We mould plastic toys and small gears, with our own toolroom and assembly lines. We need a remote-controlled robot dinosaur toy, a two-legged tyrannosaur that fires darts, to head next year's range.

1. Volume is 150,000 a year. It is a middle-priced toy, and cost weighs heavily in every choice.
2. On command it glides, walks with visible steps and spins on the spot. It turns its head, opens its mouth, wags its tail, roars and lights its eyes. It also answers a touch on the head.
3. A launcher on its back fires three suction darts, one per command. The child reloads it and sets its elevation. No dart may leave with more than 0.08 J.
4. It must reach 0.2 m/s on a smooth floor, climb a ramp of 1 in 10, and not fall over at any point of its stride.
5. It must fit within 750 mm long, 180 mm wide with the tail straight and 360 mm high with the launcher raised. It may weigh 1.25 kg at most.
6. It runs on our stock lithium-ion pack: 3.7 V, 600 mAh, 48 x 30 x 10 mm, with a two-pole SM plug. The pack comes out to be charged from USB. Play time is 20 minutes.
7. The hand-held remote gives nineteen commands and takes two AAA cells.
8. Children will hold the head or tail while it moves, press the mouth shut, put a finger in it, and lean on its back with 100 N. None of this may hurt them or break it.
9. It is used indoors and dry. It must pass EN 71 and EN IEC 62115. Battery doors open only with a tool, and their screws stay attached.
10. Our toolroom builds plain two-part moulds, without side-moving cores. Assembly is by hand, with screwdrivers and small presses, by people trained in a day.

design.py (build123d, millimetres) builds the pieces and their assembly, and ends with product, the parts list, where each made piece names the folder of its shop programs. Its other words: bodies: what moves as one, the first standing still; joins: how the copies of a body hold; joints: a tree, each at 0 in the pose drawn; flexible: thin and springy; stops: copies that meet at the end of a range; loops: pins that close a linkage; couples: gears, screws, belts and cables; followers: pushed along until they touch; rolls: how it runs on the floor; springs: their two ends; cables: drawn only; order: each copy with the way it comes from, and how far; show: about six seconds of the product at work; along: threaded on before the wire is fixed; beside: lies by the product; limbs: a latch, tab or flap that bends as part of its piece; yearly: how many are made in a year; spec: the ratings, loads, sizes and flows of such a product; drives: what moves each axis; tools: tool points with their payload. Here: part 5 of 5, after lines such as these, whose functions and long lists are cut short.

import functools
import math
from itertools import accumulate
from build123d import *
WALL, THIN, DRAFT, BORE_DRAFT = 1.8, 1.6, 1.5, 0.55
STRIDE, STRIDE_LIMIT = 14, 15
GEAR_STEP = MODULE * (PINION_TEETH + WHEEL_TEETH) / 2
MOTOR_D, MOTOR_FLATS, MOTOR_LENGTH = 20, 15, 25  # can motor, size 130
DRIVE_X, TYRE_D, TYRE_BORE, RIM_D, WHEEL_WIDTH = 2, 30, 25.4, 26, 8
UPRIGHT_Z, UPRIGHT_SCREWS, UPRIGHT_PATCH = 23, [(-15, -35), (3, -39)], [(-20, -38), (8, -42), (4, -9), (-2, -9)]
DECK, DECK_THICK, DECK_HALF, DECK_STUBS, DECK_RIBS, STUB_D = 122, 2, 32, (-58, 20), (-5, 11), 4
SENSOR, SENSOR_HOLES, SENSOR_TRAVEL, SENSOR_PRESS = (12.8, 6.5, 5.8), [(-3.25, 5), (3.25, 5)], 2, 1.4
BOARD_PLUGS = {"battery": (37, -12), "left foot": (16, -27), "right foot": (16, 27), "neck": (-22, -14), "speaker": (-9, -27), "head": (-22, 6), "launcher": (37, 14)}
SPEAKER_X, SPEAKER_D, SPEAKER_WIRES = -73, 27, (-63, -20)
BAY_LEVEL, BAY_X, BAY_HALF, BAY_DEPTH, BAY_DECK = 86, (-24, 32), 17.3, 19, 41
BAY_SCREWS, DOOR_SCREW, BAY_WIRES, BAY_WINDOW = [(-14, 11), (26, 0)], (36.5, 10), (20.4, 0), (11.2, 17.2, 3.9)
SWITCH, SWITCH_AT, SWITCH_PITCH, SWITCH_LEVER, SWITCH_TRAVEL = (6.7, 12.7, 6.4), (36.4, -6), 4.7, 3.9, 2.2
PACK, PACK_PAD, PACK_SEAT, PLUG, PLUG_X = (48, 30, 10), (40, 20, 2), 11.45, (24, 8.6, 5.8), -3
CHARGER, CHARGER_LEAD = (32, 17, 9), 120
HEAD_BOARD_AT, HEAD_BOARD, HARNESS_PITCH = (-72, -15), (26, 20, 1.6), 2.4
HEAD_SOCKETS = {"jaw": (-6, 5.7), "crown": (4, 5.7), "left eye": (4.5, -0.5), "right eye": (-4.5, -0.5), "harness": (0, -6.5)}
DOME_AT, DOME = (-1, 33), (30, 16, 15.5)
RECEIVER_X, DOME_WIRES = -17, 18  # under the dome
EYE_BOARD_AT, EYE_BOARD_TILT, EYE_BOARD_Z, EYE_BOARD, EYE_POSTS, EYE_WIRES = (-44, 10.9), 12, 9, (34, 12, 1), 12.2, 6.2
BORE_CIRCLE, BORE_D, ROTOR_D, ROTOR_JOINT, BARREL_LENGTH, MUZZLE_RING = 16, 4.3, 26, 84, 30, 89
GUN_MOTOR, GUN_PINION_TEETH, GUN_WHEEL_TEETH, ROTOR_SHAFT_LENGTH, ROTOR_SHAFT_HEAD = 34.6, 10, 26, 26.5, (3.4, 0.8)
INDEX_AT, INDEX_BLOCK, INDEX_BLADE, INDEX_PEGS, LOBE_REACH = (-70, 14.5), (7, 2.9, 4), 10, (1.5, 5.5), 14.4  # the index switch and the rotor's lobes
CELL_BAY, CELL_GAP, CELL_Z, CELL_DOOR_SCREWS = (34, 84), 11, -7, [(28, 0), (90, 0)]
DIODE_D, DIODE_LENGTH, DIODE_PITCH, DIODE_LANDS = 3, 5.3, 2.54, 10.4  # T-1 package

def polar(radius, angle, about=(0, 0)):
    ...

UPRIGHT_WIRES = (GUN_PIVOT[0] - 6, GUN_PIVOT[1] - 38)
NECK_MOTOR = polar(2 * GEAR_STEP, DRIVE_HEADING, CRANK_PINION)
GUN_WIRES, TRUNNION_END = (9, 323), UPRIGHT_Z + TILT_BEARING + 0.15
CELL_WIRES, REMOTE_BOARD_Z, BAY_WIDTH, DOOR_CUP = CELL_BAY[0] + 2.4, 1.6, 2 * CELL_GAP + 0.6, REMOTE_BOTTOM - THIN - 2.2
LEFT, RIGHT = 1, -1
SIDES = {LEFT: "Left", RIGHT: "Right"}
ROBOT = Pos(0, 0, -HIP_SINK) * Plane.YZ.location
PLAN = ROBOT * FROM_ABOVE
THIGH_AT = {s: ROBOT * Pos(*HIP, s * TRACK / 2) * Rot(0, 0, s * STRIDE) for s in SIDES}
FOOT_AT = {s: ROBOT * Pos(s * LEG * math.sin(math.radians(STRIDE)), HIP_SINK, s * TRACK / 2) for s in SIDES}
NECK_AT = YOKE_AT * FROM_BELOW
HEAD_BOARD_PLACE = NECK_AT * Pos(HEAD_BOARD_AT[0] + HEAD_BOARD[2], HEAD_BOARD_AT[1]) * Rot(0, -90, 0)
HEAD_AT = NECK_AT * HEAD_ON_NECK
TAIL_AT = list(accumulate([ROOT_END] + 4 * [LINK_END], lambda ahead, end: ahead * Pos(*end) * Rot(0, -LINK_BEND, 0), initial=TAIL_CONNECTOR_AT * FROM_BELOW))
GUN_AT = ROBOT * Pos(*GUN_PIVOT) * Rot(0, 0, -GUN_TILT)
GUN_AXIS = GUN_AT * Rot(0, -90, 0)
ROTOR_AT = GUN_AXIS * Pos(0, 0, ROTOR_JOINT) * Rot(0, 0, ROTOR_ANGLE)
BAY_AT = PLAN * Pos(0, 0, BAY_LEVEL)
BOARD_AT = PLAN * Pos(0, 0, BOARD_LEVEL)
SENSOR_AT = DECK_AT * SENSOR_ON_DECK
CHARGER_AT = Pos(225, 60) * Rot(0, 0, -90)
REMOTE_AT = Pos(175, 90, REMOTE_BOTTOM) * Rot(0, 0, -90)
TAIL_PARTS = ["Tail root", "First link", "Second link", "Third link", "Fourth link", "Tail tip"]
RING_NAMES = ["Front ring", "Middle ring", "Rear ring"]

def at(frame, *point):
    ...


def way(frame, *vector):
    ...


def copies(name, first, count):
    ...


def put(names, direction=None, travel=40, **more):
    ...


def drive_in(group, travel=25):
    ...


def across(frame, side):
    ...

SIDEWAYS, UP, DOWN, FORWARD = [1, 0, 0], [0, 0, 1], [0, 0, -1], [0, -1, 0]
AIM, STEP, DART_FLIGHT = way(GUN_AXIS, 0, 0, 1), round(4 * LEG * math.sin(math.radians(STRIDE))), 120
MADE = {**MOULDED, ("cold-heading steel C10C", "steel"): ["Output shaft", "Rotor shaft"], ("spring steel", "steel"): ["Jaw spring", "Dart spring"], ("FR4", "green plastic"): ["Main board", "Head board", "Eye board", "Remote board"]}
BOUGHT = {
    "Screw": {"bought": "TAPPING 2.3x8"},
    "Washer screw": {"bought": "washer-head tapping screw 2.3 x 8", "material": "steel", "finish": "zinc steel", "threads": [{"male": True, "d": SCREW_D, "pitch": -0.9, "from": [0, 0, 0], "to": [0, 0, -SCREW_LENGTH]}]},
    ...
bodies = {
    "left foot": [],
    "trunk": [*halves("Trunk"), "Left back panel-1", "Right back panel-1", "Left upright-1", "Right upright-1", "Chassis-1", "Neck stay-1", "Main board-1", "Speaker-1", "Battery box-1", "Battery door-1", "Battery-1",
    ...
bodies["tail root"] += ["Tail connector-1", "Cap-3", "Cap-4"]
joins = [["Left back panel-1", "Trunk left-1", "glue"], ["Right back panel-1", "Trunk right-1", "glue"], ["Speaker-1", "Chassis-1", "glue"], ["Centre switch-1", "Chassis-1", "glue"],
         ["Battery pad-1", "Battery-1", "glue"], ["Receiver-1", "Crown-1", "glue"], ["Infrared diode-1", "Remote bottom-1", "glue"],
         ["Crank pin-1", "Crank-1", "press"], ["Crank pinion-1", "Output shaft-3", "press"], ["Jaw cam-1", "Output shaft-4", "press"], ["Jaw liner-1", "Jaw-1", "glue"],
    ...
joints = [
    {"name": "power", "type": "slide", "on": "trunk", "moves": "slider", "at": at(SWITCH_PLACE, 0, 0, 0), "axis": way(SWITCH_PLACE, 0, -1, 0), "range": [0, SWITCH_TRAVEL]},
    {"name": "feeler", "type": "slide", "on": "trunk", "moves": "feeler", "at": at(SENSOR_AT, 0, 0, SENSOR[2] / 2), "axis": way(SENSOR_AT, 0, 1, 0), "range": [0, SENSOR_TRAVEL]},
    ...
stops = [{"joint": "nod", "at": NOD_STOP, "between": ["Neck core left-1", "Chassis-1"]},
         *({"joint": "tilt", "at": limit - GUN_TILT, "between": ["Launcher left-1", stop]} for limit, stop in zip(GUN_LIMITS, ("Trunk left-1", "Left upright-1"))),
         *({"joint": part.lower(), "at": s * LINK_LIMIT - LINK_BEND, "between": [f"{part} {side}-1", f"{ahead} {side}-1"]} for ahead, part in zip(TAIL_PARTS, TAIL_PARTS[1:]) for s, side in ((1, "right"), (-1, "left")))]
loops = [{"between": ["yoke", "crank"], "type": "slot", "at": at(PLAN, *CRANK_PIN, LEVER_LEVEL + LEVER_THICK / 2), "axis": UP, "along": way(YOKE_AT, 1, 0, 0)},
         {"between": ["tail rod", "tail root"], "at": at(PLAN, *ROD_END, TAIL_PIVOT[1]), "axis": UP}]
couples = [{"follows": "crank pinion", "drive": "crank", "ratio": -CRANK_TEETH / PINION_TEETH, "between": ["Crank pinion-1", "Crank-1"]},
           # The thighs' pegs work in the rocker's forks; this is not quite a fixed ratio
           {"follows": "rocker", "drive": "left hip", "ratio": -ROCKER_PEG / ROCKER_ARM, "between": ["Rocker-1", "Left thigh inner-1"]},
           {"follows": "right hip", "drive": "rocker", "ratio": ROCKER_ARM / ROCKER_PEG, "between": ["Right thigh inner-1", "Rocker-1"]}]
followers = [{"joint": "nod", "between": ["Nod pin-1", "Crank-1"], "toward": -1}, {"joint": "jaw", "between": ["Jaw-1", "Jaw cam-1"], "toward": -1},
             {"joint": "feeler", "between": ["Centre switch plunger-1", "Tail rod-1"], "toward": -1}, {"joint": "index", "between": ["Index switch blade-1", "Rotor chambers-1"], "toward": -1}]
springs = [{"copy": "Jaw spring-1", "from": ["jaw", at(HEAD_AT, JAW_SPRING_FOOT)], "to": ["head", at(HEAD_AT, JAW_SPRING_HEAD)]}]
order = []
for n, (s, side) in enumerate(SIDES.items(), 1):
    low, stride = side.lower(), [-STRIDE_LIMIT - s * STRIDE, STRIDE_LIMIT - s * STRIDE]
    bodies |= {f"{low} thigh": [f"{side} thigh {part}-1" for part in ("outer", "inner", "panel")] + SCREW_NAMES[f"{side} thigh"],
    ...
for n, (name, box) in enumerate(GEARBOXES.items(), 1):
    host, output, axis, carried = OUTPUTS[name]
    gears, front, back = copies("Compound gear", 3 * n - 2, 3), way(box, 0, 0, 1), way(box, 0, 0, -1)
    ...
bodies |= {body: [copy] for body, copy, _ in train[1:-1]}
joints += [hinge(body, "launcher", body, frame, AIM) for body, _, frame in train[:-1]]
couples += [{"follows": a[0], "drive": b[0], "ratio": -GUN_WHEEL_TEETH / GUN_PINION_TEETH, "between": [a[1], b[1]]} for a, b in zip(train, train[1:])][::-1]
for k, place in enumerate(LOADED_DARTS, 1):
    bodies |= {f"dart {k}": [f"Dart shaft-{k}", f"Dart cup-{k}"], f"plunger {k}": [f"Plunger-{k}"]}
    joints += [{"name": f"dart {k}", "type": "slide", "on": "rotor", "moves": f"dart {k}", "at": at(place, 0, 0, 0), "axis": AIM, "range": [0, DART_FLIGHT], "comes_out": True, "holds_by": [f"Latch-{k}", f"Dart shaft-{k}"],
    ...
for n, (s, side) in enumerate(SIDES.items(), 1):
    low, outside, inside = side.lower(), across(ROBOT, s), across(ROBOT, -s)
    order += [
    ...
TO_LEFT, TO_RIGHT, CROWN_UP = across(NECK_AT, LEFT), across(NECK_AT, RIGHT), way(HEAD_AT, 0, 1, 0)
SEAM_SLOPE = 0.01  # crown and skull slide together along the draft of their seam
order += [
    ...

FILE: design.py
    {"group": "right skull", "steps": [put("Skull right-1"), put("Right eye lens-1", TO_LEFT), put("Eye board-2", TO_LEFT)]},
    {"group": "crown seat", "steps": [put("Crown-1"), put(copies("Washer screw", 9, 2), way(HEAD_AT, 0, -1, 0), 15), put("Receiver-1", CROWN_UP, 20)]},
    {"group": "crown", "steps": [put("Touch dome-1"), put("Touch foil-1", way(HEAD_AT, 0, -1, 0), 20), put("@crown seat", way(HEAD_AT, 0, -1, 0), 30)]},
    {"group": "battery box", "steps": [put("Battery box-1"), put("Insert-1", DOWN, 15), put(["Power switch-1", "Power switch slider-1"], UP), put("Cable tie-1", in_place="tied")]},
    {"group": "battery", "steps": [put("Battery-1"), put("Battery pad-1", UP, 10)]},
    {"group": "spine", "steps": [
        put("Chassis-1"), put("Speaker-1", DOWN), put(["Centre switch-1", "Centre switch plunger-1"], UP), put("@crank gearbox", DOWN, 50), drive_in("crank ears"), put("Tail rod-1", UP, 60), put("Crank-1", UP), put("Washer screw-2", UP, 50), put("Crank pin-1", UP),
        put("Tail connector-1", UP), put("Washer screw-4", UP), put("Neck lever-1", UP), put("Neck yoke-1", UP), put("Neck stay-1", UP), put("Washer screw-1", UP),
        put("Rocker-1", UP), put("Washer screw-3", UP), put("Main board-1", UP), drive_in("board"),
        put("@battery box", DOWN), drive_in("bay"),
        put("Neck core right-1", TO_RIGHT, 50), put("Nod pin-1", TO_LEFT, 60), put("Head board-1", TO_LEFT), put("Neck core left-1", TO_LEFT, 50), drive_in("neck core", 40),
        *(step for ring in RING_NAMES[::-1] for step in (put(f"{ring} right-1", TO_RIGHT, 50), put(f"{ring} left-1", TO_LEFT, 50), drive_in(ring, 40))),
        put("@left skull", TO_LEFT, 70), put("@crown", way(HEAD_AT, 0, SEAM_SLOPE, -1), 80), put("@right skull", way(HEAD_AT, 0, -SEAM_SLOPE, -1), 50), drive_in("skull", 40), put("Cap-1", TO_LEFT, 15), put("Cap-2", TO_RIGHT, 15)]},
    {"group": "rotor", "steps": [put("Rotor chambers-1"), put("Rotor shaft-1", AIM), put("Clutch wheel-1", way(GUN_AXIS, 0, 0, -1)), put(copies("Dart spring", 1, 3), AIM), put(copies("Plunger", 1, 3), AIM),
                                 *(put(latch, AIM) for latch in copies("Latch", 1, 3)), put("Rotor barrels-1", AIM), put("Launcher output gear-1", way(GUN_AXIS, 0, 0, -1)), *(put(f"Launcher gear-{k}", way(GUN_AXIS, 0, 0, -1)) for k in (3, 1))]},
    {"group": "launcher motor", "steps": [put(["Motor-5", "Motor shaft-5"]), put("Launcher pinion-1", AIM)]},
    {"group": "layshaft", "steps": [put("Axle-3"), put("Launcher input gear-1", AIM), *(put(f"Launcher gear-{k}", AIM) for k in (2, 4))]},
    {"group": "gear train", "steps": [put("@layshaft"), put("@rotor", way(GUN_AT, 0, 1, 0), 20), put("@launcher motor", way(GUN_AT, 0, 1, 0), 20)]},
    {"group": "launcher", "steps": [put("Launcher right-1"), put(["Index switch-1", "Index switch blade-1"], SIDEWAYS), put("@gear train", SIDEWAYS), put("Launcher left-1", SIDEWAYS), drive_in("launcher"), put("Muzzle ring-1", AIM),
                                    put("Friction ring-1", SIDEWAYS, 10), put("Friction ring-2", across(ROBOT, RIGHT), 10)]},
    # The launcher's lead is laid in the open upright, and its plug goes through the trunk's window before the upright is screwed on
    {"group": "mounted launcher", "steps": [put("@launcher"), put("Right upright-1", across(ROBOT, RIGHT), 20), put("Washer screw-8", across(ROBOT, RIGHT), 25)]},
    {"group": "tail", "steps": [*(step for part, frame in list(zip(TAIL_PARTS, TAIL_AT))[::-1] for step in (
        put(f"{part} left-1", across(frame, LEFT) if part != TAIL_PARTS[-1] else None), put(f"{part} right-1", across(frame, RIGHT)), drive_in(part, 35))),
        put("Cap-3", across(TAIL_AT[0], LEFT), 15), put("Cap-4", across(TAIL_AT[0], RIGHT), 15)]},
    *({"group": f"dart {k}", "steps": [put(f"Dart shaft-{k}"), put(f"Dart cup-{k}", in_place="poured")]} for k in range(1, 6)),  # the cup is injected round the shaft
    {"group": "remote", "steps": [put("Remote bottom-1"), put(copies("Insert", 2, 2), DOWN, 20), put(["Plus contact-1", "Minus contact-1", "Bridge contact-1"], DOWN, 15), put("Remote board-1", UP), put("Infrared diode-1", UP),
                                  put("Keymat-1", UP), put("Remote top-1", UP), put("Remote fascia-1", UP), drive_in("remote"), put(["Cell-1", "Cell-2"], DOWN, 20),
                                  put(copies("Retaining washer", 2, 2), DOWN, 15), put("Remote door-1", DOWN, 15), put(copies("Door screw", 2, 2), DOWN, 15)]},
    *({"group": f"{side.lower()} side", "steps": [
        put(f"Trunk {side.lower()}-1"), put(f"{side} back panel-1", across(ROBOT, -s), 60), put("Left upright-1" if s == LEFT else "@mounted launcher", across(ROBOT, s), 70), drive_in(f"{side} upright"),
        put(f"@{side.lower()} arm", across(ROBOT, s)), put(f"Washer screw-{4 + n}", across(ROBOT, -s)), put(f"@{side.lower()} leg", across(ROBOT, s)), drive_in(f"{side} hip")]} for n, (s, side) in enumerate(SIDES.items(), 1)),
    put("@right side"), put("@spine", SIDEWAYS, 130), put("@left side", SIDEWAYS, 130), drive_in("trunk", 70), put("Washer screw-7", SIDEWAYS, 25),
    put("@tail", way(TAIL_AT[0], 1, 0, 0), 50), put("Battery plug-1", DOWN), put("@battery", DOWN),
    put("Retaining washer-1", DOWN, 15), put("Battery door-1", path=[way(BAY_AT, 2.7, 0, 0), way(BAY_AT, 0, 0, -20)]), put("Door screw-1", DOWN, 15),
    *(put(f"@dart {k}", AIM, 60) for k in (1, 2, 3)), put(["@dart 4"], UP), put(["@dart 5"], UP), put("@remote", UP), put(["Charger-1", "Charger socket-1"], UP),
]


def cable(d, colour, stations, apart=0.0):
    """Through stations (body, frame, x, y, z); at each it heads from the one before to the one after. apart: how far it lies beside that line."""
    points, through, aside = [Vector(*at(frame, *point)) for _, frame, *point in stations], [], Vector(1, 0.1, 0.1)
    for k, (station, point) in enumerate(zip(stations, points)):
        heading = sum(((b - a).normalized() for a, b in list(zip(points, points[1:]))[max(k - 1, 0):k + 1]), Vector()).normalized()
        aside = (aside - heading * aside.dot(heading)).normalized()
        through.append([station[0], [round(v, 2) for v in point + aside * apart], [round(v, 3) for v in heading]])
    return {"d": d, "finish": f"{colour} rubber", "through": through}


def pair(colour, *stations):
    return [cable(LEAD_D, colour, stations, LEAD_D / 2 + 0.05), cable(LEAD_D, "black", stations, -LEAD_D / 2 - 0.05)]


def along(body, frame, *points):
    return [(body, frame, *point) for point in points]


def from_plug(name, offset=0.0):
    x, y = BOARD_PLUGS[name]
    return along("trunk", BOARD_AT, (x, y + offset, 1.6), (x, y + offset, 8))

def to_foot(s):
    low = SIDES[s].lower()
    return [*from_plug(f"{low} foot"), *along("trunk", ROBOT, (16, 186, s * 32), (16, 179, s * 37), (15, 160, s * 34), (6, 149, s * 33), (0, 146, s * 41), (0, 146, s * 55)),
            *along(f"{low} thigh", THIGH_AT[s], (0, -9, s * 12), (-2, -30, s * 11), (-5, -56, s * 6)), *along(f"{low} foot", FOOT_AT[s], (-6, 74, s * 4), (-10, 50, -s * 2), (-19, 34, -s * 8), (DRIVE_X - 2 * GEAR_STEP, 25, -s * 15))]


def to_battery_plug(side):
    """Through the tie and the bay's ceiling to the plug."""
    x, y = BAY_WIRES[0], side * (SUPPLY_D + 0.05) / 2
    return [(x, y, BAY_DEPTH + 4), (x, y, BAY_DEPTH - 1), (x - 4.5, 2 * y, 14.5), (PLUG_X + PLUG[0] / 2, 2 * y, 14.5)]


def to_head(pole):
    """One wire of the harness, from its pole of the main board's plug to its land on the head board."""
    x, y = HEAD_SOCKETS["harness"]
    return [*from_plug("head", 2 * pole), *along("trunk", PLAN, (-30, 6 + 2 * pole, 189), (-55, 2 + pole, 191)), *along("head", NECK_AT, (0, 14, -pole), (-27, 3, -pole), (-52, -12, -1.5 * pole)),
            *along("head", HEAD_BOARD_PLACE, (x - HARNESS_PITCH * pole, y, -5), (x - HARNESS_PITCH * pole, y, 0))]


def from_socket(name, *way_on):
    x, y = HEAD_SOCKETS[name]
    return [*along("head", HEAD_BOARD_PLACE, (x, y, HEAD_BOARD[2]), (x, y, 9)), *along("head", HEAD_AT, *way_on)]


def from_launcher_plug(offset, *way_on):
    """Through the trunk's window, the right upright and the trunnion."""
    (x, y), (u, v) = UPRIGHT_WIRES, polar(*GUN_WIRES)
    return [*from_plug("launcher", 2 * offset), *along("trunk", ROBOT, (34 + offset, 189, -16), (x + offset, y, -UPRIGHT_Z), (34 + offset, 202, -30), (41 + offset, 216, -28.5)),
            *along("launcher", GUN_AT, (u + offset / 2, v + offset, -UPRIGHT_Z), *way_on)]


LEAD_D, SUPPLY_D, THREE_CORE_D, SWITCH_PIN = 0.9, 1.2, 1.8, WALL + SWITCH[2] + 5
EYE_LANDS = polar(EYE_WIRES, EYE_BOARD_TILT, EYE_BOARD_AT)
INDEX_WAY = [(-2, 10.5), (-7, 13.3), (-20, 13.4), (-38, 13.3), (-45, 14.3), (-52, 15), (-58, 15)]
cables = [
    *pair("red", *along("trunk", BAY_AT, (-18, 0, 5), (-21, 0, 9), (-19.5, 0, 14), (PLUG_X - PLUG[0] / 2, 0, 14.5))),
    cable(SUPPLY_D, "red", along("trunk", BAY_AT, *to_battery_plug(-1)[::-1], (22, -7, 27), (29, -11, 25), (SWITCH_AT[0], SWITCH_AT[1] - SWITCH_PITCH, SWITCH_PIN))),
    cable(SUPPLY_D, "red", [*from_plug("battery", 1.25), *along("trunk", PLAN, (43, -11, 186), (49, -11, 178), (49, -9, 122), (41, -7, 110)), ("trunk", BAY_AT, *SWITCH_AT, SWITCH_PIN)]),
    cable(SUPPLY_D, "black", [*from_plug("battery", -1.25), *along("trunk", PLAN, (43, -13, 186), (49, -13, 178), (49, -13, 122), (38, -14, 114), (24, -8, 115)), *along("trunk", BAY_AT, *to_battery_plug(1))]),
    *pair("blue", *to_foot(LEFT)), *pair("blue", *to_foot(RIGHT)),
    *pair("yellow", *from_plug("neck", -2), *along("trunk", PLAN, (-27, -16, 186), (-32, -16, 179), (-30, -16, 160), (NECK_MOTOR[0] - 2, NECK_MOTOR[1] - 7, DECK + MOTOR_LENGTH))),
    *pair("orange", *from_plug("neck", 2), *along("trunk", PLAN, (-26, -10, 185), (-30, 10, 185), (-33, 24, 180), (-40, 33, 160), (-50, 35, 143)), ("trunk", SENSOR_AT, 0, SENSOR[1] + 1.5, SENSOR[2] / 2)),
    *pair("white", *from_plug("speaker"), *along("trunk", PLAN, (-10, -32, 186), (-14, -37, 178), (-36, -35, 160), (-60, -27, 140), (-62.5, -25.5, DECK + 9), (*SPEAKER_WIRES, DECK + 1), (SPEAKER_X + 4, -20, DECK - 5),
                                                 (SPEAKER_X, -16, DECK - 2), (SPEAKER_X, -7, DECK - 1.5))),
    *(cable(LEAD_D, colour, to_head(k - 3.5)) for k, colour in enumerate(("red", "green", "red", "blue", "white", "grey", "orange", "black"))),
    *pair("green", *from_socket("jaw", (21, 17, -12), (15.5, 18.6, -17))),
    *pair("blue", *from_socket("right eye", (21.5, 16, -7), (16, 27.5, -8), (-8, 28.8, -7.5), (-29, 27, -7), (-38, 21, -6), (*EYE_LANDS, -EYE_BOARD_Z))),
    *pair("blue", *from_socket("left eye", (21.5, 16, 1), (14, 27.5, -4), (-8, 28.8, -4.4), (-29, 28, 2), (-38, 21, 5.5), (*EYE_LANDS, EYE_BOARD_Z))),
    cable(LEAD_D, "white", from_socket("crown", (20, 23, 3), (DOME_AT[0] + DOME_WIRES, DOME_AT[1] - 1, 2), (15, 38, 1), (9, DOME_AT[1] + DOME[1] - 3.5, 1))),
    cable(THREE_CORE_D, "grey", from_socket("crown", (21, 23, 0), (DOME_AT[0] + DOME_WIRES, DOME_AT[1] - 1, -0.6), (12, 37.5, -1), (-7, 37.5, 0), (DOME_AT[0] + RECEIVER_X + 3.45, DOME_AT[1] + 1.4, 0))),
    *(cable(LEAD_D, colour, from_launcher_plug(k, (3, k - 4, -13), (-3, k, -8.3), (MOTOR_LENGTH - GUN_MOTOR, k, -8.3))) for k, colour in ((-1, "brown"), (0, "black"))),
    cable(LEAD_D, "violet", from_launcher_plug(1, (5, 2, -12), *((x, y, -1.8) for x, y in INDEX_WAY), (INDEX_AT[0] + INDEX_BLOCK[0] + 2, INDEX_AT[1], -0.6))),
    cable(LEAD_D, "brown", along("launcher", GUN_AT, (MOTOR_LENGTH - GUN_MOTOR, -1, -8.3), (-6.5, -1, -6.6), (-3, 4, -7), *((x, y, -0.7) for x, y in INDEX_WAY), (INDEX_AT[0] + INDEX_BLOCK[0] + 2, INDEX_AT[1] + 1.3, 0))),
    cable(3, "black", along("left foot", CHARGER_AT, (CHARGER[0], 0, CHARGER[2] / 2), (CHARGER[0] + 40, 8, 1.6), (CHARGER[0] + 80, -8, 1.6), (CHARGER[0] + CHARGER_LEAD, 0, PLUG[2] / 2))),
    *(cable(LEAD_D, colour, along("left foot", REMOTE_AT, (CELL_BAY[0] + 0.4, y, CELL_Z + 4), (CELL_WIRES, y, -1.4), (CELL_WIRES, y, REMOTE_BOARD_Z))) for colour, y in (("red", -CELL_GAP / 2), ("black", CELL_GAP / 2))),
    *(cable(0.5, "grey", along("left foot", REMOTE_AT, (DIODE_LENGTH, y, 0), (DIODE_LANDS - 2.5, y, 0.3), (DIODE_LANDS, y, REMOTE_BOARD_Z))) for y in (-DIODE_PITCH / 2, DIODE_PITCH / 2)),  # the diode's own bare legs
]
product = {
    "name": "Remote-controlled robot tyrannosaur with dart launcher",
    "yearly": 150000,
    "pieces": {**{name: {"folder": name.lower().replace(" ", "_"), "material": material, "finish": finish, **({"flexible": True} if name == "Latch" else {})} for (material, finish), names in MADE.items() for name in names}, **BOUGHT},
    "bodies": bodies, "joins": joins, "joints": joints, "stops": stops, "loops": loops, "couples": couples, "followers": followers, "springs": springs,
    "limbs": [{"name": f"latch {k}", "of": f"Latch-{k}", "box": [[5.2, -4, -1], [16, 11.2, 3]], "at": at(ROTOR_AT, *polar(11.4, 120 * k - 62), 0.9), "axis": way(GUN_AXIS, 0, 0, -1), "range": [0, 10]} for k in (1, 2, 3)],
    "rolls": {"along": FORWARD, "wheels": [["left wheel", "Tyre-1"], ["right wheel", "Tyre-2"], ["left roller", "Roller-1"], ["right roller", "Roller-2"]]},
    # A motor gives 1.2 mN m at 7900 rpm, and each mesh passes nine tenths: 52.5 to 1 at wheels and jaw cam, 158 to 1 at the crank. At the rotor, 309 to 1, the clutch sets the limit.
    # Behind its fuse, its transistors and the shunt, a stalled motor takes 1.45 A and gives 3.2 mN m.
    "drives": [{"joint": joint, "by": [f"Motor-{n}", f"Motor shaft-{n}"], "rated": rated, "peak": peak, "speed": speed}
               for n, (joint, rated, peak, speed) in enumerate([("left wheel", 0.04, 0.11, 900), ("right wheel", 0.04, 0.11, 900), ("crank", 0.11, 0.29, 300), ("jaw cam", 0.04, 0.11, 900), ("rotor", 0.06, 0.09, 200)], 1)],
    "tools": [{"on": "Rotor barrels-1", "at": at(ROTOR_AT, 0, 0, BARREL_LENGTH), "payload_kg": 0.005}],
    # Supply: one rail, VBAT, 3.7 V and 3 A at most, from the pack through its SM plug, the slide switch and a resettable fuse; there is no stop button, and the switch cuts every drive.
    # The pack is unplugged and charged outside the toy by the USB lead.
    # Two bridges of 4 A transistors (Q1 to Q8) drive the foot motors both ways, by the blue pairs through the hips.
    # Q9 to Q12 switch the neck motor (yellow pair), the jaw motor (green), the launcher motor (brown and black) and the speaker (white pair). There are no brakes, encoders or fans.
    # A motor takes 0.55 A at its rated torque. Each has a resettable fuse of its own (F2 to F6: holds 0.6 A, trips at 1.2 A), which a stall opens within seconds.
    # All motor current returns through the shunt R17. U2 reads it and VBAT, ramps each start in turn, keeps the sum under 2.6 A and switches a blocked motor off; the feet rest while the launcher runs.
    # Behind the pack's 0.25 ohm, both feet stalled take 2.5 A, and four motors at their rated torque 2.2 A; speaker and eyes add 0.4 A.
    # U1 makes 3 V at 30 mA, behind a diode and a store that bridge the motors' dips, for the controller U2, the sound memory U3 and the infrared receiver under the dome (grey cable of three cores).
    # A harness of eight wires runs through the neck to the head board, into which jaw motor, eyes and crown are plugged. U2 lights both eyes through Q13 (blue pairs, 60 mA each).
    # U2 also reads the touch foil (white wire) and the centre switch (orange pair), which opens a sixth of the crank's turn before the head stands straight and down, where it parks.
    # For each shot the rotor runs until the index switch (violet wire) has closed and opened again, 45 degrees after the shot and clear of the cam.
    # The launcher's brown wire is VBAT (J6, pin 1), and feeds the index switch from the motor's plus tag; the black one (pin 2) is the switched return.
    # The remote has a rail of its own, 3 V and pulses of 0.1 A, from two AAA cells.
    "cables": cables,
    "order": order,
    "beside": ["Remote bottom-1", "Dart shaft-4", "Dart cup-4", "Dart shaft-5", "Dart cup-5", "Charger-1", "Charger socket-1"],
    "show": [{"light": True, "seconds": 0.2},
             {"move": {"roll": STEP, "left hip": -2 * STRIDE, "crank": -180, "jaw cam": 180, **{part.lower(): -6 for part in TAIL_PARTS[1:]}}, "seconds": 1.2},
             {"move": {"left hip": 0, "crank": -360, "jaw cam": 360, **{part.lower(): 8 for part in TAIL_PARTS[1:]}}, "seconds": 1.2},
             {"move": {"roll": 2 * STEP, "left hip": -2 * STRIDE, "crank": -540, "jaw cam": 600, **{part.lower(): -6 for part in TAIL_PARTS[1:]}}, "seconds": 1.2},
             {"move": {"left hip": -STRIDE, "tilt": 18, "left shoulder": 30, "right shoulder": -35, "crank": -630, "jaw cam": 780, **{part.lower(): 3 for part in TAIL_PARTS[1:]}}, "seconds": 1.2},
             {"move": {"rotor": 50, "jaw cam": 960}, "seconds": 0.6}, {"move": {"dart 2": DART_FLIGHT}, "seconds": 0.4}],
    "spec": {"grams": 1100, "volts": 3.7, "run_hours": 0.33},
}
